**Background**

A vehicle maker's durability laboratory tests seats, batteries and axle modules by shaking them in all six directions while a climate chamber heats or chills them. Its maintenance team will run the machine for years on one test line. It needs a servo-hydraulic six-axis shaker table, a hexapod, that stands under the chamber and also gives the chamber its floor. Six machines a year are expected, for this laboratory and others like it.

**Goals**

- Table of 2 x 2 m with M12 threads on a 100 mm grid, for the existing fixtures.
- Payload of 2,000 kg.
- Travel, one axis at a time: 100 mm each way sideways, 125 mm up and down, 8 degrees of roll and pitch, 6 degrees of yaw.
- Vertically, 1.2 m/s and 5 g with full payload, anywhere in the travel.
- Test signals up to 100 Hz.
- After an emergency stop or mains failure, the table is level and at rest within 5 s.
- Build cost near 450,000 euros, without power unit and controller.

**Constraints**

- Table surface no higher than 2.4 m above the floor at mid-travel; the whole machine within a circle of 4.5 m.
- The hall's crane lifts 2.5 t, so no single lift may exceed that.
- Chamber air from -20 to +80 °C, often damp. Water must drain, and no oil may reach the chamber.
- It is held to a reinforced concrete block by M24 anchors.
- The laboratory supplies HLP 46 oil at 280 bar, a leak-oil line and 24 V. The controller stands in a cabinet of its own.
- People are kept out by an interlocked door.

The maker builds test rigs. It has fabrication, machining, grinding and assembly halls, and regional suppliers for castings, forgings, mouldings, extrusions, gears, heat treatment, plating and electronics.

---

**What 100 Hz and 5 g ask for**

At 5 g and 100 Hz the table moves only 49 / (2π x 100)² = 0.12 mm each way. A few hundredths of play in a joint would spoil that signal, and so would a seal that sticks. I therefore want joints and bearings that float on oil, and a light, deep table.

The other hard demand is the chamber. Six legs have to pass through its floor without letting air or water by.

**Legs that don't swing**

The usual hexapod has six telescopic cylinders, pivoted at the foot. A leg of this length, about 1.85 m, would sweep some 65 mm each way at the chamber's floor when the table shifts 110 mm. Each would need a large bellows there, and its valves and hoses would swing with it.

I bolt the cylinders down instead. Each rod slides straight, and pushes the table through a 700 mm strut with a ball at each end. Only a round sleeve, sliding along its own axis, passes the floor.

The price is side load. At full tilt a strut swings about 9 degrees, so 63 kN pushes the rod's end sideways with 10 kN, some 0.39 m ahead of the front bearing: 3.9 kN m. A 400 mm strut would swing 16 degrees for the same shift and push with 18 kN. A longer one lifts the table toward its height limit.

The rods lean 36 degrees inward and 6 degrees sideways. This gives 0.80 of each rod's force upward and the rest for sideways motion, and it keeps the legs low.

**Force and oil**

A 100 mm bore on an 80 mm rod leaves 28.3 cm², so 280 bar gives 79 kN at stall. I rate the leg at 63 kN, which takes 223 bar. The struts lean most when the table is 140 mm down; there six rods lift with 6 x 63 x 0.733 = 277 kN. I estimate the moving parts at 2 t, so with the specimen 4 t must be moved: (277 - 39) / 4 = 59 m/s², or 6 g.

That sum decides the table's material. The same table in steel would add over 1.3 t and bring this below 4.5 g, so it is aluminium.

At 1.3 m/s a cylinder takes 220 l/min. Two servo valves of 75 l/min share it and drop about 150 bar. I allow 60 bar for the oilways and 30 for the weight, which leaves some of the 280. All six legs are alike, valves included.

The barrel is C45, turned, with its bore ground. The 42CrMo4 rod is ground and chromed, and runs in two ductile iron heads with four oil pockets each. Bending of 3.9 kN m puts about 81 MPa into it at the front bearing. The piston is a bronze sleeve without a seal. Over its last 25 mm it runs past the port and brakes on trapped oil.

**Twelve joints without play**

Bought spherical bearings have play or friction, so I make hydrostatic joints. A hardened 170 mm ball sits between a floating bronze shoe and a bronze retaining ring. The higher chamber's oil comes up through the hollow rod and strut and stands under the shoe. The shoe's 43 cm² exceed the piston's 28, so the ball is pressed into the ring harder than the rod pushes. Spent oil runs back down inside strut and rod to the tail, and the rubber boots outside stay dry.

The seats are 7075 aluminium, because they ride on the moving parts. Past 25 degrees an upper joint meets a polyurethane buffer.

**Pedestals that the crane can lift**

One ring frame for all six cylinders would weigh over 4 t. Three pedestals weigh about 1.5 t each: the base plate alone is 1.0 x 1.114 x 0.08 m, or 0.70 t, and walls and roof come to about as much again. Each carries two cylinders and has eight M24 anchors, in 32 mm holes that leave room for lining up.

Castings would damp better, but eighteen a year don't pay for patterns of this size. I weld cut S355 plate, then mill the cylinders' seats after welding, so distortion doesn't reach them. The cost aim rules elsewhere too: plates are cut and round parts turned, and only the boots get a mould.

**A deep table and a dry floor**

The table is 295 mm deep: a 30 mm top, 250 mm ribs and a 15 mm bottom plate. A hub, six spokes and two hexagonal rings stiffen the welded core. The top is screwed on, so it can be bought flat and replaced. It carries 400 stainless inserts, since fixtures would wear threads cut in aluminium. Thirty-six M16 screws go down from the top, through pillars, into the six joint mounts; each leg pulls the whole depth together.

The chamber's floor is a hexagonal pan of 304 sheet, laser-cut, bent and welded, with two 20 mm layers of foam and two drains. A felt ring narrows the gap round each sleeve to at most 1 mm. The sleeves are acetal, which carries little heat.

**Hoses, cables and order of work**

As the cylinders stand still, their hoses and cables never flex. DN19 pressure and return hoses run inside the pedestal, and a DN25 drain falls all the way to the supply block. The only moving cable is the bus of the table's three accelerometers, which hangs in a slack loop. I buy servo valves, accumulators, relief valves, transducers and sensors.

The pedestals are anchored first. Each cylinder comes as a closed, tested unit, goes in from the open side and is screwed up under the roof. Then come valve stacks, pan, rod heads, struts and upper joints, and the table last. A valve can be changed from the open side; a cylinder needs the table held and its lower joint opened.

**Check against the brief**

- Table and grid: met, 2,000 mm square, M12 at 100 mm.
- Payload: met on force; the table's stiffness is to be tested.
- Travel: met, with 110 mm sideways, 140 mm vertically, 9 degrees of roll and pitch, and 7 of yaw. Full lift takes 118 of the rod's 125 mm.
- Speed: met up to 120 mm of lift, where 1.5 m/s is still available; missed in the last 5 mm asked for, where the rods' end brakes take hold. At 125 mm of lift the rods are 104.5 mm out and the brakes begin at 125 - 25 = 100 mm, so before release each barrel, tail and transducer must be made 5 mm longer and the rod 10, half of it behind the piston, where its guide fork would otherwise strike the tail's flange; that costs about 2% of the oil stiffness and 10 mm of room under the tail. The model still has the shorter parts.
- Acceleration: met on force, with 6 g at the lowest position; in those last 5 mm of lift, to be tested.
- 100 Hz: to be tested. With 4 x 1.4 GPa x 28.3 cm² / 0.25 m = 63 kN/mm of oil stiffness a leg, the loaded table resonates near 40 Hz in heave, and the controller must work beyond that.
- Stop within 5 s: to be tested. I estimate 3 s, with the controller on its battery and oil from the power unit's accumulators. The rods park on their rear heads, so no brake is needed, but the door must stay locked until then.
- Height: met, 2,160 mm of 2,400. Circle: met, 3.96 m of 4.5, over the base plates' corners.
- Lifts: met, the pedestal being the heaviest at about 1.5 t of 2.5.
- Chamber from -20 to +80 °C, drainage and oil: drains are fitted, but the floor is level and must get a fall toward them. The felt's 256 mm bore must shrink to touch the 254 mm sleeve; insulation and tightness are to be tested.
- Anchors and supplies: met, M24, 280 bar and 24 V, with a leak-oil port for each leg. The anchors' preload against two legs' 158 kN at stall is still to be worked out.
- Years of service: not shown; the fatigue of the welds in table and pedestals, and of the rods, has to be calculated.
- Cost: not costed; parts and hours must be priced before release. Welded plate, six like legs and almost no tooling serve it.

Three weak spots remain. Full shift with full yaw bends a rod with an estimated 6.8 kN m, and its front bearing carries about 7.1, so little is in hand: the bearing needs a full calculation, and more length if it falls short. Full shift with full tilt asks more than that, up to 7.6, and a separate monitor has to stop the machine first; its limit, 22 degrees at an upper ball, must be proved to come before 7.1. If the controller itself fails, the table may lean up to 15 degrees and touch its buffers before it settles level; buffers and fixtures must be calculated for that lean.

design.py (build123d, millimetres) builds the pieces and their assembly, and ends with product, the parts list, where each made piece names the folder of its shop programs. Its other words: bodies: what moves as one, the first standing still; joins: how the copies of a body hold; joints: a tree, each at 0 in the pose drawn; stops: copies that meet at the end of a range; loops: pins that close a linkage; cables: drawn only; order: each copy with the way it comes from, and how far; show: about six seconds of the product at work; stands: false if it is held, hung or bolted down; mounted: what a wall, door or bench holds; bends: pressed aside as the other moves; carries: the load of its use; yearly: how many are made in a year; spec: the ratings, loads, sizes and flows of such a product; drives: what moves each axis; tools: tool points with their payload. Part 1 of 5:

FILE: design.py
"""Servo-hydraulic hexapod shaker: six fixed hydrostatic cylinders in three pedestals move a 2 x 2 m table through ball-ended struts."""
import math
from collections import namedtuple
from functools import cache

from build123d import *


def sin(angle):
    return math.sin(math.radians(angle))


def cos(angle):
    return math.cos(math.radians(angle))


def tan(angle):
    return math.tan(math.radians(angle))


def polar(r, angle, *z):
    return (r * cos(angle), r * sin(angle), *z)


# ---------------------------------------------------------------- sizes
# Legs. SLOPE is a pedestal's leaning frame: x out through the arches, z up toward the table.
PEDESTAL_ANGLES = (0, 120, 240)
LEAN, SPLAY = 36, 6
LEG_X, LEG_Y, LEG_Z = 993, 302.5, 1000
STROKE, LOWER_SWING, UPPER_SWING = 125, 20, 25  # each way
LOWER_BALL, UPPER_BALL = 200, 900  # along the leg; the lower ball lies deep in its sleeve, where the strut bends the rod least
SLOPE = Pos(LEG_X, 0, LEG_Z) * Rot(0, -LEAN, 0)

# Pedestal
BASE_X, BASE_L, BASE_W, BASE_T, BASE_CORNER = 1400, 1000, 1114, 80, 10
ANCHORS = [(x, y) for x in (-350, 50, 450) for y in (-400, 0, 400) if (x, y) != (-350, 0)]
ANCHOR_HOLE, ANCHOR_WASHER_T = 32, 4  # 4 mm of room round each stud, to line the pedestals up
LIFT_X, GROUT_X, GROUT_Y, GROUT_D = 350, 295, 250, 110
SPAN, CHEEK_T, CHEEK_HEEL, CHEEK_TOE = 500, 40, 940, 1852
PAD_Z, PAD_DEPTH = 700, 6
WINDOW_D, CHEEK_WINDOW, WALL_WINDOW = 250, (1382, 480), (250, 468)
BRACKET_SCREWS = [(x, z) for x in (1070, 1200) for z in (740, 820)]
SPARE_THREADS, LIFT_THREAD = [(1330, 740), (1330, 820)], (1260, 900)
WALL_X, WALL_T, WEB_T, WEB_EDGE = 920, 35, 35, 1374
SLOT_Y, SLOT_H = (205, 455), 150
BRACE_X, BRACE_T, BRACE_H, BRACE_LEAN, BRACE_SCALLOP = 1345, 30, 410, 21, 225
BRACE_PASSAGE = (70, 360, 135)  # for the drain hose: diameter, and place on the brace
FRONT, ARCH_T, ARCH_FOOT, ARCH_TOP, ARCH_Y = 200, 20, -400, -232, (22, 490)
ROOF_BACK, ROOF_HALF, ROOF_UNDER, RIDGE_T = -175, 508, -150, 75
SEAT_UNDER, SEAT_T, SEAT_HALF, SEAT_SINK = -140, 40, 212, 14  # square to the leg
SEAT_FACING, SEAT_THREAD_R, WELD_LEG, WELD_ROOT, ROOF_WELD_LEG = (194, 2), 110, 15, 8, 26
TYPE_PLATE_W, TYPE_PLATE_T, FRAME_PLATE_H, FRAME_PLATE_AT = 52, 1, 15, (1015, 122)

# Cylinder, along the leg
# At the rated force, with shift and tilt together, the strut bends the rod by up to 7.6 kN m; the piston's bronze sleeve then bears on the bore too
BORE, ROD_D, ROD_PLAY, PISTON_PLAY, SPIGOT_PLAY, PILOT_PLAY = 100, 80, 0.12, 0.24, 0.03, 0.06  # the chrome takes 0.02 of the rod's play
PISTON_AT, PISTON_L, ROD_COLLAR_D, ROD_COLLAR_L = -349, 70, 84, 12
PISTON_PILOT, PISTON_THREAD, PISTON_RELIEF, PISTON_STEP = 91, 90, (-18, -12), 22
# The piston runs past its port's groove and brakes on the oil that it traps, in a gap that narrows, even from full speed with the valves open
CUSHION_L, CUSHION_GAPS, CUSHION_TAPER, WAY_D, PORT_GROOVE_D = 25, (0.1, 0.03), (17, 21), 16, 105
CHAMBER_Z = STROKE + PISTON_L / 2 - CUSHION_L - WAY_D / 2
# On the way out of a cushion, oil passes from the port through a check valve, and through a slot in the head's spigot on to the piston's face
START_SLANT, START_VALVE_L, START_THREAD, START_CORE = 49, 12, 33, 37
START_SPOT, START_WAY, START_SLOT = (9, 18), (3, 16), (20, 1)  # diameter or width, and depth
BARREL_L, BARREL_D, BARREL_FLAT, GALLERY_D, GALLERY_DEPTH, BARREL_LIFT_Z = 348, 205, 88, 136, 2.7, -70
HEAD_D, HEAD_T, NOSE_D, NOSE_END = 190, 37, 120, 77
SPIGOT_L = BARREL_L / 2 - STROKE - PISTON_L / 2
PAD_CUTTER, PAD_OFFSET, PAD_SPAN = 40, 22, (28, 48)  # a long land parts the pockets from the chamber seal's groove, which runs all round
BEARING_FLARE = (0.03, 15)  # the bore opens a little toward the piston, as the rod bows
CHAMBER_SEAL_Z, LEAK_GALLERY, SEAL_GROOVE, SCRAPER_GROOVE = 1, (58, 54), (68, 60), (75.5, 70.5)
JET_R, JET_SLANT, JET_DEPTH, LEAK_R, LEAK_Z, LEAK_ANGLE = 58, 24, 46, 53.5, 26, 150
BOLT_R, BOLT_ANGLES, CLAMP_SINK, QUARTERS = 80, range(15, 360, 30), 17, (0, 90, 180, 270)
KEEPER_R, KEEPER_ANGLES, KEEPER_SINK = 78, [a for a in range(0, 360, 30) if a % 180 != LEAK_ANGLE], 11
ROD_FOOT, ROD_TIP, TIP_SCREW_R, TIP_SCREW_ANGLES = -730, 42, 29, range(0, 360, 45)
ROD_BORES, ROD_STEP, SPOOL_L, CHECK_Z = (28, 34, 36), -46, 120, 41
PIPE_D, PIPE_BORE, PIPE_PLAY, PIPE_SOCKET = 16, 8, 3, 25
CLAMP_RING_AT, TAIL_AT, CAP_AT, TAIL_END = -560, -590, -824, -953
TAIL_SEAMS, TAIL_BORE, TAIL_FLANGE, TAIL_SCREW_R = (42, 93, 180), 150, 12, 68
TAIL_INLETS, TAIL_INLET_Z, TAIL_VENT = (150, 210), 68, (110, 25)
CAP_BEVEL, CAP_PILOT, CAP_SCREW_R, CAP_SCREW_ANGLES, CAP_GRIP = 81, 160, 86, (60, 130, 230, 300), 20
CAP_STEPS = ((-44, 35), (-30, 48), (-14, 65), (42, 95))  # each floor's inner edge and depth
SOCKET_Z, SOCKET_HOLES = 82, 18
DRAIN_THREAD, DRAIN_FACING, CAP_DRAIN, DRAIN_HEADINGS = 33, (43, 1), 18, (135, 90)  # ISO 9974-1, for DN25; how the elbows on cap and supply block point
GUIDE_CIRCLE, GUIDE_ANGLES, GUIDE_D, GUIDE_L = 66, (-41, 41), 16, 271
FORK_T, FORK_SCREW, ARM_T = 10, 29, 8

# Valve stack: x across the leg, y along it, z out from the barrel's flat
STACK_AT, MANIFOLD_T, NECK_HALF, NECK_END, WING_HALF, WING_Y = -411, 49, 50, 221, 130, (40, -57)
MANIFOLD_FOOT, ACCUMULATOR_ANGLE = -106, 35
FOOT_HALF = WING_HALF - (WING_Y[1] - MANIFOLD_FOOT) / tan(ACCUMULATOR_ANGLE)
MANIFOLD_SCREWS = [(x, y) for x in (-37, 37) for y in (184, 162, -60, -82)]
CHAMBER_PORTS = [(7, PISTON_AT - STACK_AT + end * CHAMBER_Z) for end in (1, -1)]
FEED_PORTS, PORT_X, SIDE_PORT_Y = [(-14, 130), (-14, -6)], 105, -12
RISERS, CHAMBER_WAY_X = {"P": (-14, 16), "T": (44, -16), "A": (15, 28), "B": (15, -28)}, 10
BLOCK_X, BLOCK_W, BLOCK_H, VALVE_Z = 15, 100, 155, 120
BLOCK_SCREWS = [(BLOCK_X + x, y) for x in (-17, 17) for y in (-41, 41)]
VALVE_SCREWS, PORT_R = [(x, y) for x in (-22.2, 22.2) for y in (-32.5, 32.5)], 11.1  # ISO 10372-04-04-0-92
VALVE_PIN = (-9.9, 12.7)  # the same standard; both valves have P on the same side, so that A and B change places
BLOCK_WAYS = {"A": VALVE_Z + 15.5, "B": VALVE_Z - 15.5}  # over the cross hole of P, and under that of T
PILOT_SCREWS = [(x, y) for x in (-15.5, 15.5) for y in (-20.25, 20.25)]  # ISO 4401-03
LIMITER_W, LIMITER_L, LIMITER_X = 72, 150, (-27, 50)
SENSOR_AT, SENSOR_W, SENSOR_T, SENSOR_SCREWS = (5, 168), 28, 6, [(x, y) for x in (-10, 10) for y in (-10, 10)]
VESSEL_D, VESSEL_L, VESSEL_SEAM = 140, 165, 72
FLANGE_D, FLANGE_T, FLANGE_FLAT, PORT_THREAD = 120, 20, 22, 27
FLANGE_SCREWS = [(x, y) for x in (-11, 11) for y in (-30, 30)]  # under the accumulator
PORT_FACING, PORT_HOUSING = (40, 1), (29.4, 3.1, 15)  # ISO 6149-1, M27 x 2: the spot face, and the diameter, depth and angle of the O-ring's housing
PORT_STUD_L, PORT_NECK, PORT_COLLAR_D, PORT_RING = 18.5, (24, 4), 38, (23.6, 2.9)  # ISO 6149-2: the stud that goes into it, and its O-ring

# Junction box, supply block and base connector
BOX_AT, BOX_SIZE, BOX_WALL, BOX_LEDGE, LID_T = -335, (90, 130, 40), 5, 10, 3
BOX_SCREWS, LID_SCREWS = [(0, -20), (0, 20)], [(x, y) for x in (-39, 39) for y in (-59, 59)]
BOARD_SIZE, BOARD_SCREWS = (60, 92, 1.6), [(x, y) for x in (-24, 24) for y in (-41, 41)]
GLAND_ROWS, GLAND_Z = (30, 8, -14), 24
BOARD_PLUGS = [(side * 22, y) for side in (1, -1) for y in GLAND_ROWS] + [(0, -30)]
GLANDS = [(side * BOX_SIZE[0] / 2, y, 90 - 90 * side) for side in (1, -1) for y in GLAND_ROWS] + [(0, -BOX_SIZE[1] / 2, 270)]
SUPPLY_AT, SUPPLY_SIZE, SUPPLY_PORTS, SUPPLY_SCREWS, SUPPLY_GRIP = (1090, 120), (200, 70, 70), (-45, 5, 55), (-88, 88), 38
CONNECTOR_AT, CONNECTOR_SCREWS = (1170, 445), (-35, 35)

# Ball joints, from the ball's centre toward the strut
BALL_R, BALL_GAP, NECK_R, NECK_BLEND, NECK_CONE = 85, 0.03, 27, 6, 42
StudEnd = namedtuple("StudEnd", "collar spanner pilot thread hollow")
LOWER_END, UPPER_END = StudEnd(95, 85, 81, 80, 50), StudEnd(110, 95, 91, 90, 60)  # the lower one swings in the sleeve, the upper one clamps the stop ring
STUD_SHOULDER, STUD_ROOT_R, STUD_RELIEF, STUD_END, STUD_FUNNEL = 118, 1, (176, 182), 212, (138, 128)
STUD_BORE, STUD_BORE_END, STUD_SOCKET, POLE_PORT, RETURN_ANGLE, RETURN_SLANT = 24, 43, 18, 10, 59, 33
JOINT_D, JOINT_PILOT, HOUSING_RIM, MOUNT_PLAY = 243, (237, 4), 16, 0.3
CUP_D, CUP_DEPTH, CUP_BOSS_R, CUP_BOTTOM, CUP_FLANGE_T, CUP_RELIEF, CUP_SOCKET = 188, 94, 72, 110, 40, 2, -93
SHOE_D, SHOE_BORE, SHOE_LAND, SHOE_POCKET, SHOE_FOOT, SHOE_LIFT = 74, 20, (32, 41), 0.6, -90, 0.3
SHOE_RECESS_D, SHOE_RECESS, SHOE_SLOT_W = 60, 1, 8  # parked, the shoe stands on four pads, and oil still gets under it and on to the ring's jets
CUP_WAY_Z, DRAIN_R, DRAIN_ANGLE, OILWAY_R, OILWAY_SINK = -79, 58, 30, 104, (14, 1.1)
STUD_SPOT, JET_SPOT, OILWAY_SPOT = (12, 4), (9, 3.5), (8, 4)  # diameter and depth of the slanted holes' spot faces; those of seat and ring stay inside their O-rings
EXPANDER_D, EXPANDER_L, EXPANDER_SINK, EXPANDER_BITE = 10, 11, 3, 0.06
RING_T, RING_RIM, RING_POCKET, RING_INLET, POCKET_CUTTER = 51.5, 41, (74, 47.5, 35), (76.5, 45), 10  # a pocket's radius, height and half angle
COVER_TOP, COVER_SINK, COVER_GALLERY, COVER_LIP, COVER_FLAT_R = 70, 12.5, 1.5, (66, 61), 100
GLIDE_DEPTH, GLIDE_W, GLIDE_PLAY, GLIDE_SQUEEZE = 5.35, 4.2, 0.2, 0.8  # a glide ring's groove, ISO 7425-2, and how far its energiser is squeezed
BALL_SEAL_R, BALL_SEAL_Z = 65, 54.5
RING_SCREW_R, RING_SCREW_ANGLES, JOINT_PIN_ANGLE = 108, range(15, 360, 30), 60
STUD_SEAL, SHOE_SEAL, CUP_SEAL, COVER_SEAL, TIP_SEAL = 170, -84.2, -50, 45, -166  # where the O-rings lie
FACE_GROOVE = (91.3, 94.3, 2)  # radii and depth, for the O-ring between seat and ring
STRUT_D, STRUT_BORE, BLEED_AT, BLEED_ANGLES = 116, 88, 576, (-89, 80, 80, 70, 68, 82)
STRUT_TAPER, STRUT_FUNNEL, STRUT_FLATS, STRUT_SPANNER = (194, 204), (250, 260), (194, 230), 105  # from the lower ball, under its boot
# Past its range an upper joint's stop ring sinks into a buffer, which holds 35 kN m, all that the rods can give, before the ring lands on the cover.
# The lower joints need no stop: they are free to 26 degrees, more than the upper stops and the rods' strokes let them reach
SWING_STOP, STOP_D, STOP_T, STOP_FLAT_R, STOP_CONE, STOP_RIM_T = 29, 280, 44, 75, 6, 16
BUFFER_D, BUFFER_GAP, BUFFER_SCREW_R, BUFFER_GRIP = 372, 0.5, 165, 10
ROD_PIPE_ENDS = (PISTON_AT + SPOOL_L / 2 - PIPE_SOCKET, LOWER_BALL + CUP_SOCKET)
STRUT_PIPE_ENDS = (LOWER_BALL + STUD_SOCKET, UPPER_BALL - STUD_SOCKET)
HEAD_WEB, HEAD_NOSE_R, HEAD_BORE, TIP_WASHER_T = 29, 48, 32, 6
SLEEVE_D, SLEEVE_WALL, SLEEVE_FOOT, SLEEVE_TOP, SLEEVE_SCREW_R, PLATE_T = 254, 5, 30, 348, 60, 14
SLEEVE_LEDGE, LEDGE_SCREW_R, WIDE_WASHER_D, WIDE_WASHER_T = (102, 8), 112, 18, 1.6
BOOT_AT, BOOT_WALL, BOOT_GRIP, LIP_GRIP, BAND_W, BAND_T = 335, 3, 0.4, 1.2, 14, 1
MOUNT_D = 410
MOUNT_SCREWS = [(420, 80), (490, 50), (690, 55), (525, 105), (700, 185), (420, 225)]  # along and beside a spoke
MOUNT_DOWELS, DOWEL_D, DOWEL_DEPTH = [(575, 50), (405, 160)], 20, 26
PILLAR_D, PILLAR_BORE, MOUNT_SINK, MOUNT_WASHER_T = 45, 19, (32, 20), 3

# Pan, in the leaning frame
PAN_OUT, PAN_IN, OUTER_T, INNER_T, PAN_LIP, LIP_H = 125, 175, 4, 1.5, 154, 28
PAN_BAND, PAN_BOTTOM, PAN_FLOOR, FLOOR_HALF = 766, 958, 1014, 726
RIM_LEG, RIM_DROP, RIVET_PITCH, RIVET_D, LIP_RIVET, RIM_RIVET = 34, 44, 55, 4.8, 138, 130  # the rim laps over the lip
PASS_D, COLLAR_D, COLLAR_BORE, COLLAR_T, COLLAR_FLAT, COLLAR_SCREW_R = 272, 340, 278, 62, 150, 154.5  # 8 mm clear round each sleeve
COLLAR_SINK, WASHER_D, WASHER_T, PURGE_AT = 15, 24, 2, (46, 14)
SEAL_D, SEAL_T, SEAL_RING_T, SEAL_RING_H, SEAL_SCREW_R = 302, 3, 3, 35, 144
PAN_RIB_T, FLOOR_RIB_Y, WALL_RIB_Y, CROSS_RIB_X, FLOOR_RIB_HALF, WALL_RIB_X = 4, 275, 148, -173, 715, (-172, 120)
TENON_L, TENON_PLAY, FLOOR_TENONS, WALL_TENONS, CROSS_TENONS = 40, (1.2, 0.2), range(-680, 681, 80), range(-145, 96, 80), range(-120, 121, 80)
PACKING_UP, PACKING_T, PACKING_LAYERS, PACKING_HALF, PACKING_NOTCH = 145, 8, 3, 170, (78, 131)
FOAM_T, FOAM_GAP, BREATHER_AT, NUT_HOLE = 20, 25, -120, 10.5  # the foam keeps clear of the ribs, whose tenons are welded shut over it
PAN_DRAIN, DRAIN_TUBE_D, DRAIN_TUBE_L, DRAIN_SPIGOT_D = polar(705, -56), 20, 64, 14  # one in each half of the inner floor
BRACKET_T, BRACKET_BEND_R = 8, 12
BRACKET_LEG, BRACKET_KNEE = [(1054, 722), (1217, 722), (1217, 830)], (941, 212)  # x of the bend's upper end, and its length
BRACKET_TAB, TAB_SCREWS = [(24, -212), (149, -125), (60, 0)], [(20, -49), (56, -23), (53, -176), (90, -150), (128, -123)]
SUPPORT_X, SUPPORT_HALF, SUPPORT_T, SUPPORT_WEB_Y, SUPPORT_WEB_T, SUPPORT_TOE = (-130, 140), 112, 10, 95, 12, 22
SUPPORT_SCREWS = [(x, y) for x in (-90, 5, 100) for y in (-68, 68)]
FOOT_SCREWS = [(x, y) for x in (-141, 151) for y in (-40, 40)]

# Table
TABLE_TOP, TABLE_W, TOP_T, CORE_H, BOTTOM_T, BOTTOM_HALF, BOTTOM_CORNER = 2160, 2000, 30, 250, 15, 824, 10
CORE_STOCK, BOTTOM_STOCK = 4, 5  # on the ribs' upper edges and under the bottom plate, milled off after welding
TABLE_UNDER = TABLE_TOP - TOP_T - CORE_H - BOTTOM_T
GRID, GRID_THREAD, INSERT_THREAD, INSERT_L, TOP_CHAMFER, TOP_CORNER = 100, 12, 16, 22, 3, 15
WALL_SCREWS = [side * x for side in (-1, 1) for x in (220, 380, 535, 680)]
ACCELEROMETER_R, ACCELEROMETER_SCREWS = 762, (-21, 21)
CORE_HALF, SIDE_HALF, RIB_T, HUB_AF, RING_APOTHEMS = 800, 750, 20, 100, (355, 572)  # hub
CORNER_W, CORNER_T, CORNER_SCREWS = 70, 12, [(y, z) for y in (-26, 26) for z in (35, 125, 215)]
CORNER_AT = (CORE_HALF + SIDE_HALF) * cos(45)
GUSSET_T, GUSSET_NOSE, GUSSET_TIP = 15, 26, 991
FRONT_GUSSETS, SIDE_GUSSETS, LABEL_THREADS = (-488, -141, 122, 488), (-520, -268, 0, 268, 520), [(586, 50), (586, 200)]
TABLE_PLATE_H, TABLE_PLATE_Z, EDGE_THREADS, BOTTOM_EDGE = 32, 64, (-176, -116), BOTTOM_HALF + 4

# Edges. Those that no program or tumbler breaks are deburred at the bench, before any coat
EDGE_BREAK, SHEET_BREAK = 0.4, 0.25  # at 45 degrees, on plate and on thin sheet

# Threads: pitch, clearance hole, cap head, hexagon key
METRIC = {3: (0.5, 3.4, 5.5, 2.5), 4: (0.7, 4.5, 7, 3), 5: (0.8, 5.5, 8.5, 4), 6: (1, 6.6, 10, 5), 8: (1.25, 9, 13, 6),
          10: (1.5, 11, 16, 8), 12: (1.75, 13.5, 18, 10), 16: (2, 17.5, 24, 14), 20: (2.5, 22, 30, 17), 24: (3, 26, 36, 19)}
UP, DOWN = (0, 0, 1), (0, 0, -1)
ON_BASE = (Align.CENTER, Align.CENTER, Align.MIN)
FLIP = Rot(180, 0, 0)

# ---------------------------------------------------------------- features
Hole = namedtuple("Hole", "at way d depth tap pitch thread sink cone lead ream housing", defaults=(0, 0, 0, None, 0, 0.5, False, ()))


def tapped(at, way, size, thread, depth=None, pitch=None, **more):
    pitch = pitch or METRIC[size][0]
    return Hole(at, way, round(size - pitch, 1), depth or thread + math.ceil(3 * pitch), size, pitch, thread, **more)


def tapped_through(at, way, size, wall, pitch=None, **more):
    return tapped(at, way, size, wall + 2 * (pitch or METRIC[size][0]), pitch=pitch, **more)


def passing(at, way, size, wall, sunk=0, **more):
    """A screw's clearance hole, counterbored for its head if sunk."""
    return Hole(at, way, METRIC[size][1], wall + 1, sink=(METRIC[size][2] + 2, sunk) if sunk else None, **more)


def hose_port(at, way, depth, thread=20):
    d, length, angle = PORT_HOUSING
    root, floor = d / 2 - length * tan(angle), PORT_FACING[1] + length
    housing = ((d / 2, PORT_FACING[1]), (root, floor), (PORT_THREAD / 2, floor + root - PORT_THREAD / 2))
    return tapped(at, way, PORT_THREAD, thread, depth, 2, sink=PORT_FACING, housing=housing)


def drain_port(at, way, depth):
    return tapped(at, way, DRAIN_THREAD, 22, depth, 2, sink=DRAIN_FACING)


def point(place, at):
    return tuple((place * Pos(*at)).position)


def direction(place, way):
    return tuple((place * Pos(*way)).position - place.position)


def carried(place, holes):
    return [h._replace(at=point(place, h.at), way=direction(place, h.way)) for h in holes]


def radial(r, angle, z):
    """A frame on a round face, with z pointing out."""
    return Rot(0, 0, angle) * Pos(r, 0, z) * Rot(0, 90, 0)


def slanted(r, angle, z, slant, way):
    """The frame of a hole that runs up (1) or down (-1) from a point and leans toward the axis; z points out of it."""
    return Plane(polar(r, angle, z), z_dir=polar(sin(slant), angle, -way * cos(slant))).location


def bored(frame, d, depth, spot=None):
    return spot_faced(frame, Hole((0, 0, 3), DOWN, d, depth + 3), spot)


def spot_faced(frame, hole, spot):
    """A hole in its frame; on a slope the drill starts on a flat, whose depth counts from the frame."""
    return carried(frame, [hole._replace(sink=spot and (spot[0], hole.at[2] + spot[1]))])


def outline(points):
    """A face through (x, y) points; (x, y, r) is reached by an arc, counter-clockwise if r is positive."""
    edges = []
    for a, b in zip(points[-1:] + points, points):
        p, q = Vector(*a[:2]), Vector(*b[:2])
        if len(b) == 2:
            edges.append(Edge.make_line(p, q))
        else:
            rise = math.copysign(abs(b[2]) - math.sqrt(max(b[2] ** 2 - (q - p).length ** 2 / 4, 0)), b[2])
            edges.append(Edge.make_three_point_arc(p, (p + q) / 2 + (q - p).normalized().cross(Vector(UP)) * rise, q))
    return Face(Wire(edges))


def filleted(corners):
    """Points for outline() from corners (x, y) or (x, y, fillet radius)."""
    points = []
    for a, b, c in zip(corners[-1:] + corners, corners, corners[1:] + corners[:1]):
        if len(b) == 2:
            points.append(b)
            continue
        at = Vector(*b[:2])
        back, on = (Vector(*a[:2]) - at).normalized(), (Vector(*c[:2]) - at).normalized()
        p, q = (at + way * b[2] / tan(back.get_angle(on) / 2) for way in (back, on))
        points += [(p.X, p.Y), (q.X, q.Y, math.copysign(b[2], on.cross(back).Z))]
    return points


def oblong(x0, y0, x1, y1, r=0):
    return filleted([(x, y, r) if r else (x, y) for x, y in ((x0, y0), (x1, y0), (x1, y1), (x0, y1))])


def centred(length, width, r=0, x=0, y=0):
    return oblong(x - length / 2, y - width / 2, x + length / 2, y + width / 2, r)


def disc(d, x=0, y=0):
    return [(x - d / 2, y, d / 2), (x + d / 2, y, d / 2)]


def prism(points, height, z=0, mode=Mode.ADD, on=Location()):
    if len(points) == 2 and all(len(p) == 3 for p in points):
        face = Pos((points[0][0] + points[1][0]) / 2, points[0][1]) * Face(Wire.make_circle(points[0][2]))
    else:
        face = outline(points)
    extrude(on * Pos(0, 0, z) * face, height, dir=direction(on, UP), mode=mode)


def spin(profile, mode=Mode.ADD, on=Location()):
    """Revolves (r, z) points about z."""
    revolve(on * Rot(90, 0, 0) * outline(profile), Axis(on.position, direction(on, UP)), mode=mode)


def drill_point(d):
    """Drills over 25 are flat."""
    return 0.3 * d if d <= 25 else 0


@cache
def hole_body(h):
    mouth = (h.tap or h.d) / 2
    if h.sink:
        steps = [(h.sink[0] / 2, -h.lead), (h.sink[0] / 2, h.sink[1]), *(h.housing or [(mouth, h.sink[1])])]
    else:
        steps = [(h.cone / 2 + h.lead, -h.lead), (mouth, h.cone / 2 - mouth)] if h.cone else [(mouth, -h.lead)]
    steps += [(mouth, h.thread), (h.d / 2, h.thread)] if h.tap else []
    steps += [(h.d / 2, h.depth), (0, h.depth + drill_point(h.d)), (0, -h.lead)]
    return Solid.revolve(Rot(90, 0, 0) * outline(steps), 360, Axis.Z)


def drill(holes):
    if holes:
        add([hole_body(h._replace(at=None, way=None)).moved(Plane(h.at, z_dir=h.way).location) for h in holes], mode=Mode.SUBTRACT)


def hexagon(flats):
    return [polar(flats / 2 / cos(30), angle) for angle in range(0, 360, 60)]


def groove(r, root, start, end):
    return [(r, start), (root, start), (root, end), (r, end)]


def ring_groove(r, root, middle, way=1):
    """The groove of an O-ring with a cord of 2.5."""
    return groove(r, root, middle - way * 1.7, middle + way * 1.7)


def thread_relief(pilot, d, start, end):
    """The undercut between a pilot and an outside thread of 2 mm pitch."""
    return [(pilot, start), (d / 2 - 1.5, start), (d / 2 - 1.5, end), (d / 2, end)]


def kidney(inner, outer, start, end):
    tip = (outer - inner) / 2
    return [(*polar(outer, start), tip), (*polar(outer, end), outer), (*polar(inner, end), tip), (*polar(inner, start), -inner)]


def on_sphere(r, radius=BALL_R):
    return math.sqrt(radius ** 2 - r ** 2)


def glide_groove(wall, r, start, way=1):
    """The groove in a bore for a glide ring of radius r."""
    return groove(wall, r + GLIDE_DEPTH, start, start + GLIDE_W)[::way]


Plate = namedtuple("Plate", "t edge windows holes", defaults=((), ()))
Bend = namedtuple("Bend", "angle r y0 y1")


def plate(p, on=Location()):
    """A cut plate: its edge, its windows, and its drilled holes."""
    prism(p.edge, p.t, on=on)
    for window in p.windows:
        prism(window, p.t, mode=Mode.SUBTRACT, on=on)
    drill(carried(on, p.holes))


def folds(sheet):
    """The frame of each flat and bend of a sheet that is folded along y; each begins at x = 0."""
    t, place, frames = sheet[0].t, Location(), []
    for part in sheet:
        frames.append(place)
        if isinstance(part, Bend):
            centre = t + part.r if part.angle > 0 else -part.r
            place = place * Pos(0, 0, centre) * Rot(0, -part.angle, 0) * Pos(0, 0, -centre)
        else:
            place = place * Pos(max(p[0] for p in part.edge), 0, 0)
    return frames


def fold(sheet):
    t = sheet[0].t
    for part, place in zip(sheet, folds(sheet)):
        if isinstance(part, Bend):
            section = place * Rot(0, -90, 0) * outline(oblong(0, part.y0, t, part.y1))
            centre, way = ((0, 0, t + part.r), (0, -1, 0)) if part.angle > 0 else ((0, 0, -part.r), (0, 1, 0))
            revolve(section, Axis(point(place, centre), direction(place, way)), abs(part.angle))
        else:
            plate(part, place)


def leg(side):
    """A leg's frame in its pedestal: z along the rod, x toward the valves."""
    return SLOPE * Pos(0, side * LEG_Y, 0) * Rot(-side * SPLAY, 0, 0)


def upright(out, up):
    """Radius and height of a point of the leaning frame."""
    return point(SLOPE, (out, 0, up))[::2]


def front_height(x):
    return LEG_Z + (FRONT - (x - LEG_X) * cos(LEAN)) / sin(LEAN)


def height_at(x, up):
    return LEG_Z + (up + (x - LEG_X) * sin(LEAN)) / cos(LEAN)


# ---------------------------------------------------------------- pedestal
BASE_PLATE = Plate(BASE_T, oblong(-BASE_L / 2, -BASE_W / 2, BASE_L / 2, BASE_W / 2, BASE_CORNER),
                   [disc(GROUT_D, GROUT_X, y) for y in (-GROUT_Y, GROUT_Y)],
                   [Hole((x, y, 0), UP, ANCHOR_HOLE, BASE_T + 1) for x, y in ANCHORS]
                   + [tapped((LIFT_X, y, BASE_T), DOWN, 24, 45, BASE_T + 1) for _, y in ANCHORS[-3:]])  # for lifting eyes


@cache
def make_base_plate():
    with BuildPart() as base:
        plate(BASE_PLATE)
    return base.part


def on_cheek(side, x, z):
    """A point of the pedestal's side view on a cheek, which is seen from outside with its heel at the origin."""
    return (-side * (x - CHEEK_HEEL), z - BASE_T)


def cheek_plate(side):
    edge = [(CHEEK_HEEL, BASE_T), (CHEEK_TOE, BASE_T), (CHEEK_TOE, front_height(CHEEK_TOE)), upright(FRONT, ROOF_UNDER),
            (CHEEK_HEEL, height_at(CHEEK_HEEL, ROOF_UNDER))]
    pad = CHEEK_T - PAD_DEPTH
    holes = [tapped((*on_cheek(side, *p), pad), DOWN, 10, 16) for p in BRACKET_SCREWS + SPARE_THREADS]
    holes.append(tapped_through((*on_cheek(side, *LIFT_THREAD), pad), DOWN, 20, pad))
    return Plate(CHEEK_T, [on_cheek(side, *p) for p in edge], [disc(WINDOW_D, *on_cheek(side, *CHEEK_WINDOW))], holes)


def pad_edges(side):
    """The step and the rim of a cheek's pad, with the metal on their left, and their heights."""
    front, start = LEG_X + (FRONT - (PAD_Z - LEG_Z) * sin(LEAN)) / cos(LEAN), PAD_Z + PAD_DEPTH
    step = [(CHEEK_HEEL, PAD_Z), (front, PAD_Z)]
    rim = [(CHEEK_HEEL, start), (CHEEK_HEEL, height_at(CHEEK_HEEL, ROOF_UNDER)), upright(FRONT, ROOF_UNDER), (front - PAD_DEPTH * tan(LEAN), start)]
    return [([on_cheek(side, *p) for p in path[::side]], z) for path, z in ((step, CHEEK_T), (rim, CHEEK_T - PAD_DEPTH))]


def cheek(side):
    with BuildPart() as wall:
        plate(cheek_plate(side))
        prism(oblong(-BASE_L, PAD_Z - BASE_T, BASE_L, LEG_Z), PAD_DEPTH, CHEEK_T - PAD_DEPTH, Mode.SUBTRACT)  # pad for the pan's bracket
    return wall.part


@cache
def make_left_cheek():
    return cheek(-1)


@cache
def make_right_cheek():
    return cheek(1)


_, RIDGE_HALF, SEAT_HIGH = point(leg(1), (ROOF_BACK, -SEAT_HALF, SEAT_UNDER))
SEAT_LOW = SEAT_HIGH - (SPAN - RIDGE_HALF) * tan(SPLAY) * cos(LEAN)
WALL_TOP = [(SPAN, SEAT_LOW - BASE_T), (RIDGE_HALF, SEAT_HIGH - BASE_T), (RIDGE_HALF, upright(ROOF_BACK, ROOF_UNDER)[1] - BASE_T)]
PIPE_SLOT = [(SLOT_Y[0], 0), (SLOT_Y[0], SLOT_H, 70), (SLOT_Y[1], SLOT_H, 70), (SLOT_Y[1], 0)]
HALF_WALL = [*PIPE_SLOT, (SPAN, 0), *WALL_TOP]
INNER_WALL = Plate(WALL_T, filleted(HALF_WALL + [(-p[0], *p[1:]) for p in HALF_WALL[::-1]]),
                   [disc(WINDOW_D, side * WALL_WINDOW[0], WALL_WINDOW[1] - BASE_T) for side in (-1, 1)])


@cache
def make_inner_wall():
    with BuildPart() as wall:
        plate(INNER_WALL)
    return wall.part


WEB_X = WALL_X + WALL_T
CENTRE_WEB = Plate(WEB_T, [(x - WEB_X, z - BASE_T) for x, z in (
    (WEB_X, BASE_T), (WEB_EDGE, BASE_T), (WEB_EDGE, front_height(WEB_EDGE)), upright(FRONT, ROOF_UNDER), (WEB_X, height_at(WEB_X, ROOF_UNDER)))])


@cache
def make_centre_web():
    with BuildPart() as web:
        plate(CENTRE_WEB)
    return web.part


BRACE = Plate(BRACE_T, [(WEB_T / 2, 0), (SPAN, 0), (SPAN, BRACE_H), (BRACE_SCALLOP + WINDOW_D / 2, BRACE_H),
                        (BRACE_SCALLOP - WINDOW_D / 2, BRACE_H, -WINDOW_D / 2), (WEB_T / 2, BRACE_H)], [disc(*BRACE_PASSAGE)])


@cache
def make_brace():
    with BuildPart() as brace:
        plate(BRACE)
    return brace.part


BRACE_PLACE = Pos(BRACE_X, 0, BASE_T) * Rot(0, -BRACE_LEAN, 0) * Plane.YZ.location
WALL_FEET = [(WEB_X, -WEB_T / 2, WEB_EDGE, WEB_T / 2), (WALL_X, -SLOT_Y[0], WEB_X, SLOT_Y[0]), (WALL_X, SLOT_Y[1], WEB_X, SPAN), (WALL_X, -SPAN, WEB_X, -SLOT_Y[1]),
             (CHEEK_HEEL, SPAN, CHEEK_TOE, SPAN + CHEEK_T), (CHEEK_HEEL, -SPAN - CHEEK_T, CHEEK_TOE, -SPAN)]


@cache
def make_foot_weld():
    """The filler that is laid round the feet of a pedestal's walls once they are tacked; it fuses with them wherever they stand."""
    with BuildPart() as weld:
        for x0, y0, x1, y1 in WALL_FEET + [(BRACE_X - WELD_LEG * tan(BRACE_LEAN), -SPAN, BRACE_X + BRACE_T, SPAN)]:
            extrude(Pos(0, 0, BASE_T) * outline(oblong(x0 - WELD_LEG, y0 - WELD_LEG, x1 + WELD_LEG, y1 + WELD_LEG)), WELD_LEG - 1, dir=UP, taper=45)
        for foot in WALL_FEET:
            prism(oblong(*foot), WELD_LEG, BASE_T, Mode.SUBTRACT)
        prism(oblong(-SPAN, 0, SPAN, BRACE_H), BRACE_T, mode=Mode.SUBTRACT, on=BRACE_PLACE)
        prism(oblong(-SPAN, -WELD_LEG, SPAN, 0), WELD_ROOT, mode=Mode.SUBTRACT, on=BRACE_PLACE)  # the tip of the wedge under the leaning braces stays open
    return weld.part


def roof_top(y):
    """Height of a seat's face in the leaning frame."""
    return (SEAT_UNDER + SEAT_T) / cos(SPLAY) - (abs(y) - LEG_Y) * tan(SPLAY)


ARCH_RISE, ARCH_HALF = ARCH_TOP - ARCH_FOOT, (ARCH_Y[1] - ARCH_Y[0]) / 2
ARCH_R = (ARCH_HALF ** 2 + ARCH_RISE ** 2) / (2 * ARCH_RISE)
EAVE = roof_top(ROOF_HALF) - ARCH_FOOT
ARCH_PLATE = Plate(ARCH_T, [(-ROOF_HALF, 0), (-ARCH_Y[1], 0), (-ARCH_Y[0], 0, -ARCH_R), (ARCH_Y[0], 0), (ARCH_Y[1], 0, -ARCH_R), (ROOF_HALF, 0),
                            *filleted([(ROOF_HALF, EAVE), (0, roof_top(0) - ARCH_FOOT, 950), (-ROOF_HALF, EAVE)])])


@cache
def make_arch_plate():
    with BuildPart() as arch:
        plate(ARCH_PLATE)
    return arch.part


RIDGE_BAR = Plate(RIDGE_T, oblong(ROOF_BACK, -RIDGE_HALF, FRONT, RIDGE_HALF), holes=[tapped((x, y, RIDGE_T), DOWN, 10, 20) for x, y in FOOT_SCREWS]
                  + [tapped((x, 0, RIDGE_T), DOWN, 6, 15) for x in CONNECTOR_SCREWS])


@cache
def make_ridge_bar():
    with BuildPart() as ridge:
        plate(RIDGE_BAR)
    return ridge.part


SEAT_PLATE = Plate(SEAT_T, oblong(ROOF_BACK, -SEAT_HALF, FRONT, SEAT_HALF), [disc(NOSE_D)],
                   [passing(polar(BOLT_R, a, SEAT_T), DOWN, 12, SEAT_T, sunk=SEAT_SINK) for a in BOLT_ANGLES]
                   + [tapped(polar(SEAT_THREAD_R, a + 45, SEAT_T), DOWN, 10, 20, SEAT_T + 1) for a in QUARTERS])


@cache
def make_seat_plate():
    with BuildPart() as seat:
        plate(SEAT_PLATE)
        prism(disc(SEAT_FACING[0]), SEAT_FACING[1], mode=Mode.SUBTRACT)  # the cylinder's seat, cut with its pilot bore after welding
    return seat.part


ROOF_L = FRONT - ROOF_BACK


@cache
def make_roof_weld():
    """The filler between a seat plate's edge and the top of its cheek."""
    _, y, z = point(SLOPE.inverse() * leg(1), (0, SEAT_HALF, SEAT_UNDER + SEAT_T))
    root = y - (z - ROOF_UNDER) * tan(SPLAY)
    with BuildPart() as weld:
        prism([(root, ROOF_UNDER), (root + ROOF_WELD_LEG, ROOF_UNDER), (y, z)], ROOF_L, -ROOF_L / 2, on=Plane.YZ.location)
    return weld.part


FRAME_TYPE_PLATE = Plate(TYPE_PLATE_T, centred(TYPE_PLATE_W, FRAME_PLATE_H, 2))


@cache
def make_frame_type_plate():
    with BuildPart() as tag:
        plate(FRAME_TYPE_PLATE)
    return tag.part


# ---------------------------------------------------------------- cylinder
STACK = Plane((BARREL_FLAT, 0, STACK_AT), x_dir=(0, 1, 0), z_dir=(1, 0, 0)).location
BOX = Plane((-BARREL_FLAT, 0, BOX_AT), x_dir=(0, -1, 0), z_dir=(-1, 0, 0)).location
BARREL_ENDS = [Pos(0, 0, BARREL_L / 2), FLIP * Pos(0, 0, BARREL_L / 2)]
PISTON_R, CUSHION_AT = (BORE - PISTON_PLAY) / 2, CHAMBER_Z + WAY_D / 2
CUSHION_WIDE, CUSHION_TIGHT = (PISTON_R + gap for gap in CUSHION_GAPS)
CUSHION = [(r, CUSHION_AT + z) for r, z in (
    (BORE / 2, 0), (CUSHION_WIDE, 1), (CUSHION_WIDE, CUSHION_TAPER[0]), (CUSHION_TIGHT, CUSHION_TAPER[1]), (CUSHION_TIGHT, CUSHION_L), (BORE / 2, CUSHION_L + 1))]
BARREL_END = [*groove(BORE / 2, PORT_GROOVE_D / 2, CUSHION_AT - WAY_D, CUSHION_AT), *CUSHION[1:],
              (BORE / 2, BARREL_L / 2 - 5), (BORE / 2 + 1, BARREL_L / 2 - GALLERY_DEPTH), (GALLERY_D / 2, BARREL_L / 2 - GALLERY_DEPTH),
              (GALLERY_D / 2, BARREL_L / 2), (BARREL_D / 2 - 2, BARREL_L / 2), (BARREL_D / 2, BARREL_L / 2 - 2)]
BARREL = BARREL_END + [(r, -z) for r, z in BARREL_END[::-1]]
SENSOR_HOLES = [Hole((0, 0, 0), DOWN, 4, 37, sink=(10, 1.1))] + [tapped((x, y, 0), DOWN, 4, 8) for x, y in SENSOR_SCREWS]
FRONT_SENSOR, REAR_SENSOR = Pos(*SENSOR_AT, MANIFOLD_T), radial(BARREL_FLAT, 90, -CHAMBER_Z)  # on the manifold and on the barrel
BARREL_HOLES = [h for end in BARREL_ENDS for h in carried(end, [tapped(polar(BOLT_R, a, 0), DOWN, 12, 23, 27) for a in BOLT_ANGLES])]
# The keepers hold the front head at the test pressure, so that the cylinder is tried and changed as a closed unit
BARREL_HOLES += carried(BARREL_ENDS[0], [tapped(polar(KEEPER_R, a, 0), DOWN, 10, 17, 20) for a in KEEPER_ANGLES])
BARREL_HOLES += [tapped((0, side * BARREL_FLAT, BARREL_LIFT_Z), (0, -side, 0), 12, 22, 26) for side in (-1, 1)]  # for the lifting fork's trunnions
BARREL_HOLES += carried(REAR_SENSOR, SENSOR_HOLES)
BARREL_HOLES += [Hole((58, FEED_PORTS[0][0], end * BARREL_L / 2), (0, 0, -end), 8, 108) for end in (-1, 1)]  # oil to the bearings' galleries
BARREL_HOLES += carried(Pos(0, 0, -PISTON_AT) * STACK, [Hole((x, y, 0), DOWN, WAY_D - 0.5, 39) for x, y in CHAMBER_PORTS]
                        + [Hole((x, y, 0), DOWN, 8, 30) for x, y in FEED_PORTS] + [tapped((x, y, 0), DOWN, 8, 15) for x, y in MANIFOLD_SCREWS])
BARREL_HOLES += carried(Pos(0, 0, -PISTON_AT) * BOX, [tapped((x, y, 0), DOWN, 6, 17) for x, y in BOX_SCREWS])
START_WAYS = [Pos(0, CHAMBER_PORTS[0][0], 0) * slanted(BARREL_FLAT, 0, end * CHAMBER_Z, START_SLANT, end) for end in (1, -1)]  # from each port's mouth to its cushion's end
START_HOLES = [h for way in START_WAYS
               for h in spot_faced(way, tapped((0, 0, 0), DOWN, 8, START_THREAD, START_CORE), START_SPOT) + bored(way * Pos(0, 0, -START_CORE), *START_WAY)]


@cache
def make_barrel():
    with BuildPart() as barrel:
        spin(BARREL)
        Box(2 * BARREL_FLAT, 2 * BARREL_FLAT, 2 * BARREL_L, mode=Mode.INTERSECT)
        drill(BARREL_HOLES)
        drill(START_HOLES)
    return barrel.part


SPIGOT_R, NOSE_R, LAND_R = (BORE - SPIGOT_PLAY) / 2, (NOSE_D - PILOT_PLAY) / 2, ROD_D / 2 + 0.25
SPIGOT_RING, SEAL_ROOT, SCRAPER_ROOT, SCRAPER_LIP = (-10, -5.6), 45, 44, 42.75
RELIEF_R, RELIEF_END = ROD_COLLAR_D / 2 + 0.5, ROD_COLLAR_L + 1 - SPIGOT_L
FLARE_R = ROD_D / 2 + BEARING_FLARE[0]
BEARING_HEAD = [(RELIEF_R, -SPIGOT_L), (SPIGOT_R - 1.5, -SPIGOT_L), (SPIGOT_R, 1.5 - SPIGOT_L), *groove(SPIGOT_R, 47.2, *SPIGOT_RING), (SPIGOT_R, 0),
                (HEAD_D / 2 - 1, 0), (HEAD_D / 2, 1), (HEAD_D / 2, HEAD_T - 1), (HEAD_D / 2 - 1, HEAD_T),
                (NOSE_R, HEAD_T), (NOSE_R, NOSE_END - 1), (NOSE_R - 1, NOSE_END),
                (SCRAPER_LIP, NOSE_END), (SCRAPER_LIP, SCRAPER_GROOVE[0]), *groove(LAND_R, SCRAPER_ROOT, *SCRAPER_GROOVE)[1:],  # ISO 6195 A: the lip keeps the scraper in
                *groove(LAND_R, SEAL_ROOT, *SEAL_GROOVE),  # ISO 5597, 80 x 90 x 8
                *groove(LAND_R, 53, *LEAK_GALLERY)[:3], (ROD_D / 2, LEAK_GALLERY[1]), (ROD_D / 2, BEARING_FLARE[1]),
                *glide_groove(FLARE_R, ROD_D / 2, CHAMBER_SEAL_Z, -1),  # keeps the chamber's changing pressure from the pockets
                (FLARE_R, RELIEF_END), (RELIEF_R, RELIEF_END)]
HEAD_JETS = [slanted(JET_R, a, 0, JET_SLANT, 1) for a in QUARTERS]  # from the gallery to each pocket
HEAD_HOLES = ([passing(polar(BOLT_R, a, HEAD_T), DOWN, 12, HEAD_T) for a in BOLT_ANGLES]
              + [passing(polar(KEEPER_R, a, HEAD_T), DOWN, 10, HEAD_T, sunk=KEEPER_SINK) for a in KEEPER_ANGLES]
              + [h for jet in HEAD_JETS for h in carried(jet, [tapped((0, 0, 3), DOWN, 8, 15, JET_DEPTH)])]
              + [tapped(polar(LEAK_R, LEAK_ANGLE, NOSE_END), DOWN, 5, 8, NOSE_END - LEAK_Z),
                 tapped(polar(HEAD_D / 2, LEAK_ANGLE, LEAK_Z), polar(-1, LEAK_ANGLE, 0), 10, 11, 43, pitch=1, sink=(17, 1))])


@cache
def make_bearing_head():
    with BuildPart() as head:
        spin(BEARING_HEAD)
        for angle in QUARTERS:  # the four hydrostatic pockets
            prism(disc(PAD_CUTTER, *polar(PAD_OFFSET, angle)), PAD_SPAN[1] - PAD_SPAN[0], PAD_SPAN[0], Mode.SUBTRACT)
        prism(centred(HEAD_D, START_SLOT[0]), START_SLOT[1], -SPIGOT_L, Mode.SUBTRACT)
        drill(HEAD_HOLES)
    return head.part


ROD_R, PISTON_CORE_R, COLLAR_R = (ROD_D - ROD_PLAY) / 2, (PISTON_PILOT - SPIGOT_PLAY) / 2, (ROD_COLLAR_D - SPIGOT_PLAY) / 2
FOOT_Z, TIP_Z, COLLAR_Z = ROD_FOOT - PISTON_AT, ROD_TIP - PISTON_AT, PISTON_L / 2 + ROD_COLLAR_L
TAIL_BORE_R, STEP_R, TIP_BORE_R = (d / 2 for d in ROD_BORES)

PISTON_ROD = [(TAIL_BORE_R + 1, FOOT_Z), (ROD_R - 1.5, FOOT_Z), (ROD_R, FOOT_Z + 4), (ROD_R, -COLLAR_Z), (COLLAR_R, -COLLAR_Z), (COLLAR_R, -PISTON_L / 2),
              (PISTON_CORE_R, -PISTON_L / 2), *thread_relief(PISTON_CORE_R, PISTON_THREAD, *PISTON_RELIEF), (PISTON_THREAD / 2, PISTON_STEP),
              (COLLAR_R, PISTON_STEP), (COLLAR_R, COLLAR_Z), (ROD_R, COLLAR_Z), (ROD_R, TIP_Z - 4), (ROD_R - 1.5, TIP_Z),
              (TIP_BORE_R + 1, TIP_Z), (TIP_BORE_R, TIP_Z - 2), (TIP_BORE_R, ROD_STEP),
              (STEP_R, ROD_STEP - 0.6),  # stepped, so that the spool's lower ring passes the check valves' holes untouched
              (STEP_R, 0.6 - SPOOL_L / 2), (TAIL_BORE_R, -SPOOL_L / 2 - 1.2), (TAIL_BORE_R, FOOT_Z + 2)]
ROD_HOLES = ([tapped((COLLAR_R, 0, z), (-1, 0, 0), 8, 16, 26) for z in (-CHECK_Z, CHECK_Z)]
             + [tapped((0, y, FOOT_Z), UP, 6, 12) for y in (-FORK_SCREW, FORK_SCREW)]
             + [tapped(polar(TIP_SCREW_R, a, TIP_Z), DOWN, 12, 23, 27) for a in TIP_SCREW_ANGLES])


@cache
def make_piston_rod():
    """Hollow and double-ended. Check valves beside the piston take the higher chamber's oil for the ball joints."""
    with BuildPart() as rod:
        spin(PISTON_ROD)
        drill(ROD_HOLES)
    return rod.part


SLEEVE_THREAD = (PISTON_RELIEF[1] - 2, PISTON_STEP - 6)
PISTON_SLEEVE = [(PISTON_PILOT / 2 + 0.5, -PISTON_L / 2), (PISTON_R - 0.3, -PISTON_L / 2), (PISTON_R, 0.5 - PISTON_L / 2),
                 *[p for z in (-8, 0, 8) for p in groove(PISTON_R, 49, z - 1, z + 1)],  # these even out the pressure round it
                 (PISTON_R, PISTON_L / 2 - 0.5), (PISTON_R - 0.3, PISTON_L / 2), (ROD_COLLAR_D / 2, PISTON_L / 2), (ROD_COLLAR_D / 2, PISTON_STEP),
                 *groove(PISTON_THREAD / 2, PISTON_PILOT / 2, PISTON_STEP, SLEEVE_THREAD[1])[1:], (PISTON_THREAD / 2, SLEEVE_THREAD[0]),
                 (PISTON_PILOT / 2, SLEEVE_THREAD[0] - 0.5), (PISTON_PILOT / 2, 0.5 - PISTON_L / 2)]


@cache
def make_piston_sleeve():
    """The piston's running face: screwed up to the rod's step, and bonded over its whole bore so that no oil gets under it."""
    with BuildPart() as sleeve:
        spin(PISTON_SLEEVE)
    return sleeve.part


SPOOL_WAIST, SPOOL_RING, BYPASS_R = 16, 54, 11.7
RELIEF_VALVE_D, RELIEF_VALVE_L = 12, 24  # in the spool's lower end; it keeps the cushions' peaks from the ball joints and spills into the tail


def spool_end(bore):
    r = bore - 0.03
    return [(SPOOL_WAIST, 48), (r, 48), *groove(r, bore - 1.6, SPOOL_RING - 1.4, SPOOL_RING + 1.4), (r, SPOOL_L / 2 - 0.6), (r - 1, SPOOL_L / 2)]


OIL_SPOOL = [(0, -SPOOL_L / 2), *[(r, -z) for r, z in spool_end(STEP_R)[::-1]], *spool_end(TIP_BORE_R), (PIPE_D / 2 + 1, SPOOL_L / 2),
             (PIPE_D / 2, SPOOL_L / 2 - 2), (PIPE_D / 2, SPOOL_L / 2 - PIPE_SOCKET), (PIPE_BORE / 2, SPOOL_L / 2 - PIPE_SOCKET), (PIPE_BORE / 2, -4), (0, -4)]
SPOOL_HOLES = [Hole((SPOOL_WAIST, 0, 0), (-1, 0, 0), 5, 15)] + [Hole(polar(BYPASS_R, a + 45, end * SPOOL_L / 2), (0, 0, -end), 4.4, 61) for a in QUARTERS for end in (-1, 1)]
SPOOL_HOLES += [tapped((0, 0, -SPOOL_L / 2), UP, RELIEF_VALVE_D, RELIEF_VALVE_L + 2, pitch=1.5), Hole((0, 0, -SPOOL_L / 2), UP, 5, SPOOL_L / 2 - 2)]


@cache
def make_oil_spool():
    """Leads the check valves' oil into the pipe, and lets the joints' leakage pass down to the tail."""
    with BuildPart() as spool:
        spin(OIL_SPOOL)
        drill(SPOOL_HOLES)
    return spool.part


PIPE_R, PIPE_RING = PIPE_D / 2 - 0.04, 8


def oil_pipe(ends):
    """A pipe with a ring's groove near each end: bonded on the floor of its lower socket, and free to slide in the upper one."""
    half = (ends[1] - ends[0] - PIPE_PLAY) / 2
    end = [*groove(PIPE_R, 6.5, half - PIPE_RING - 1.5, half - PIPE_RING + 1.5), (PIPE_R, half - 1), (PIPE_R - 1, half), (PIPE_BORE / 2, half)]
    return [(r, -z) for r, z in end[::-1]] + end


ROD_PIPE, STRUT_PIPE = oil_pipe(ROD_PIPE_ENDS), oil_pipe(STRUT_PIPE_ENDS)


@cache
def make_rod_pipe():
    with BuildPart() as pipe:
        spin(ROD_PIPE)
    return pipe.part


@cache
def make_strut_pipe():
    with BuildPart() as pipe:
        spin(STRUT_PIPE)
    return pipe.part


CLAMP_T = CLAMP_RING_AT - TAIL_AT
CLAMP_RING = [(NOSE_D / 2 + 1, 0), (HEAD_D / 2 - 1, 0), (HEAD_D / 2, 1), (HEAD_D / 2, CLAMP_T - 1), (HEAD_D / 2 - 1, CLAMP_T),
              (NOSE_D / 2, CLAMP_T), (NOSE_D / 2, 1)]
CLAMP_HOLES = ([passing(polar(BOLT_R, a, CLAMP_T), DOWN, 12, CLAMP_T, sunk=CLAMP_SINK) for a in BOLT_ANGLES]
               + [tapped(polar(TAIL_SCREW_R, a, CLAMP_T), DOWN, 6, 11, CLAMP_T + 1) for a in QUARTERS])


@cache
def make_clamp_ring():
    with BuildPart() as ring:
        spin(CLAMP_RING)
        drill(CLAMP_HOLES)
    return ring.part


TAIL_L = TAIL_AT - CAP_AT
TAIL_TUBE = [(NOSE_D / 2 + 1, 0), (HEAD_D / 2 - 1, 0), (HEAD_D / 2, 1),
             *[p for z in TAIL_SEAMS for p in groove(HEAD_D / 2, HEAD_D / 2 - 1.5, z - 1, z + 1)],
             (HEAD_D / 2, TAIL_L - 1), (HEAD_D / 2 - 1, TAIL_L), (CAP_PILOT / 2, TAIL_L), (CAP_PILOT / 2, TAIL_L - 6), (TAIL_BORE / 2, TAIL_L - 6),
             (TAIL_BORE / 2, TAIL_FLANGE), (NOSE_D / 2, TAIL_FLANGE), (NOSE_D / 2, 1)]
GUIDES = [polar(GUIDE_CIRCLE, a) for a in GUIDE_ANGLES]
VENT_PORT = tapped((0, 0, 0), DOWN, 16, 16, 22, pitch=1.5, sink=(26, 1))
TAIL_HOLES = ([passing(polar(TAIL_SCREW_R, a, 0), UP, 6, TAIL_FLANGE) for a in QUARTERS]
              + [tapped_through((x, y, 0), UP, 8, TAIL_FLANGE) for x, y in GUIDES]
              + [tapped(polar(HEAD_D / 2, a, TAIL_INLET_Z), polar(-1, a, 0), 10, 11, 22, pitch=1, sink=(17, 1)) for a in TAIL_INLETS]
              + carried(radial(HEAD_D / 2, *TAIL_VENT), [VENT_PORT])  # lets out the air that the rod displaces
              + [tapped(polar(CAP_SCREW_R, a, TAIL_L), DOWN, 6, 13) for a in CAP_SCREW_ANGLES])


@cache
def make_tail_tube():
    with BuildPart() as tube:
        spin(TAIL_TUBE)
        drill(TAIL_HOLES)
    return tube.part


CAP_L, CAP_R = CAP_AT - TAIL_END, CAP_PILOT / 2 - 0.1
TAIL_CAP = [(0, -4), (CAP_R - 0.5, -4), (CAP_R, -3.5), (CAP_R, 0), (HEAD_D / 2 - 1, 0), (HEAD_D / 2, 1), (HEAD_D / 2, CAP_L - 2), (HEAD_D / 2 - 2, CAP_L), (0, CAP_L)]
CAP_CUT = Plane((0, 0, CAP_BEVEL), x_dir=(cos(LEAN), 0, sin(LEAN)), z_dir=(-sin(LEAN), 0, cos(LEAN)))  # level when fitted, so that the cylinder slides out over the base plate
SOCKET_PLACE = radial(HEAD_D / 2 - 2, 0, SOCKET_Z)
SOCKET_SCREWS = [(x * SOCKET_HOLES / 2, y * SOCKET_HOLES / 2) for x in (-1, 1) for y in (-1, 1)]
CAP_HOLES = ([passing(polar(CAP_SCREW_R, a, CAP_L), DOWN, 6, CAP_L, sunk=CAP_L - CAP_GRIP) for a in CAP_SCREW_ANGLES]
             + carried(SOCKET_PLACE, [Hole((0, 0, 2), DOWN, 15, 26, sink=(38, 2))] + [tapped((x, y, 0), DOWN, 3, 7) for x, y in SOCKET_SCREWS]))
CAP_OUTLET = CAP_CUT.location * Pos(CAP_DRAIN, 0)
CAP_OUTLET_HOLES = carried(CAP_OUTLET, [drain_port((0, 0, 0), DOWN, 39)])


def cap_floor(edge, corner=13):
    """The part of the tail's bore beyond x = edge, with a cutter's corners."""
    r = TAIL_BORE / 2
    y = math.sqrt((r - corner) ** 2 - (edge + corner) ** 2)
    x1, y1 = (edge + corner) * r / (r - corner), y * r / (r - corner)
    return [(edge, -y), (x1, -y1, corner), (r, 0, r), (x1, y1, r), (edge, y, corner)]


@cache
def make_tail_cap():
    with BuildPart() as cap:
        spin(TAIL_CAP)
        for edge, depth in CAP_STEPS:
            prism(cap_floor(edge), -CAP_L, depth, Mode.SUBTRACT)
        drill(CAP_HOLES + CAP_OUTLET_HOLES)
        split(bisect_by=CAP_CUT, keep=Keep.BOTTOM)
    return cap.part


GUIDE_R = GUIDE_D / 2 - 0.04
GUIDE_BAR = [(0, -11), (3, -11), (4, -10), *groove(4, 3.1, -2.5, 0), (GUIDE_R, 0), (GUIDE_R, GUIDE_L - 1), (GUIDE_R - 1, GUIDE_L), (0, GUIDE_L)]
GUIDE_HOLES = [tapped((0, 0, GUIDE_L), DOWN, 5, 14)]


@cache
def make_guide_bar():
    with BuildPart() as bar:
        spin(GUIDE_BAR)
        drill(GUIDE_HOLES)
    return bar.part


def prongs(angle):
    """Two prongs, with the slot between them that rides on a guide bar."""
    tip, root, half = GUIDE_CIRCLE + 5, GUIDE_CIRCLE - 1, GUIDE_D / 2
    return [(*point(Rot(0, 0, angle), p[:2])[:2], *p[2:]) for p in ((tip, -15), (tip, -half), (root, -half), (root - half, 0, -half), (root, half, -half), (tip, half), (tip, 15))]


FORK_EDGE = [(-24, -34), *prongs(GUIDE_ANGLES[0]), (54, -12), (54, 12, -25), *prongs(GUIDE_ANGLES[1]), (-24, 34)]
GUIDE_FORK = Plate(FORK_T, FORK_EDGE, holes=[tapped_through((0, 0, FORK_T), DOWN, 16, FORK_T, pitch=1.5)]
                   + [passing((0, y, FORK_T), DOWN, 6, FORK_T, cone=13.44) for y in (-FORK_SCREW, FORK_SCREW)]
                   + [Hole((x, 0, FORK_T), DOWN, 5, FORK_T + 1) for x in (-15, 15)])


@cache
def make_guide_fork():
    """Keeps the rod from turning."""
    with BuildPart() as fork:
        plate(GUIDE_FORK)
    return fork.part


ARM_R, ARM_BACK = TAIL_BORE / 2 - 0.1, CAP_STEPS[2][0] + 0.1
ARM_EDGE = [(ARM_BACK, -55), polar(ARM_R, -55), (*polar(ARM_R, -25), ARM_R), polar(ARM_R, 25), (*polar(ARM_R, 55), ARM_R), (ARM_BACK, 55)]
PROBE_ARM = Plate(ARM_T, ARM_EDGE, holes=[tapped_through((0, 0, ARM_T), DOWN, 12, ARM_T, pitch=1)]
                  + [passing((x, y, ARM_T), DOWN, 5, ARM_T, cone=11.2) for x, y in GUIDES])


@cache
def make_probe_arm():
    """Carries the probe, and steadies the guide bars' ends in the cap's hollow."""
    with BuildPart() as arm:
        plate(PROBE_ARM)
    return arm.part


# ---------------------------------------------------------------- valve stack
MANIFOLD_HALF = [(FOOT_HALF, MANIFOLD_FOOT), (WING_HALF, WING_Y[1]), (WING_HALF, WING_Y[0]), (NECK_HALF, WING_Y[0], 11), (NECK_HALF, NECK_END)]
WAY_Z, GALLERY_Z = MANIFOLD_T / 2, 17
WING_FACES = [Plane((side * (WING_HALF + FOOT_HALF) / 2, (WING_Y[1] + MANIFOLD_FOOT) / 2, WAY_Z), x_dir=UP,
                    z_dir=(side * sin(ACCUMULATOR_ANGLE), -cos(ACCUMULATOR_ANGLE), 0)).location for side in (1, -1)]
HOSE_PORTS = [(side * PORT_X, SIDE_PORT_Y) for side in (1, -1)]  # return, pressure
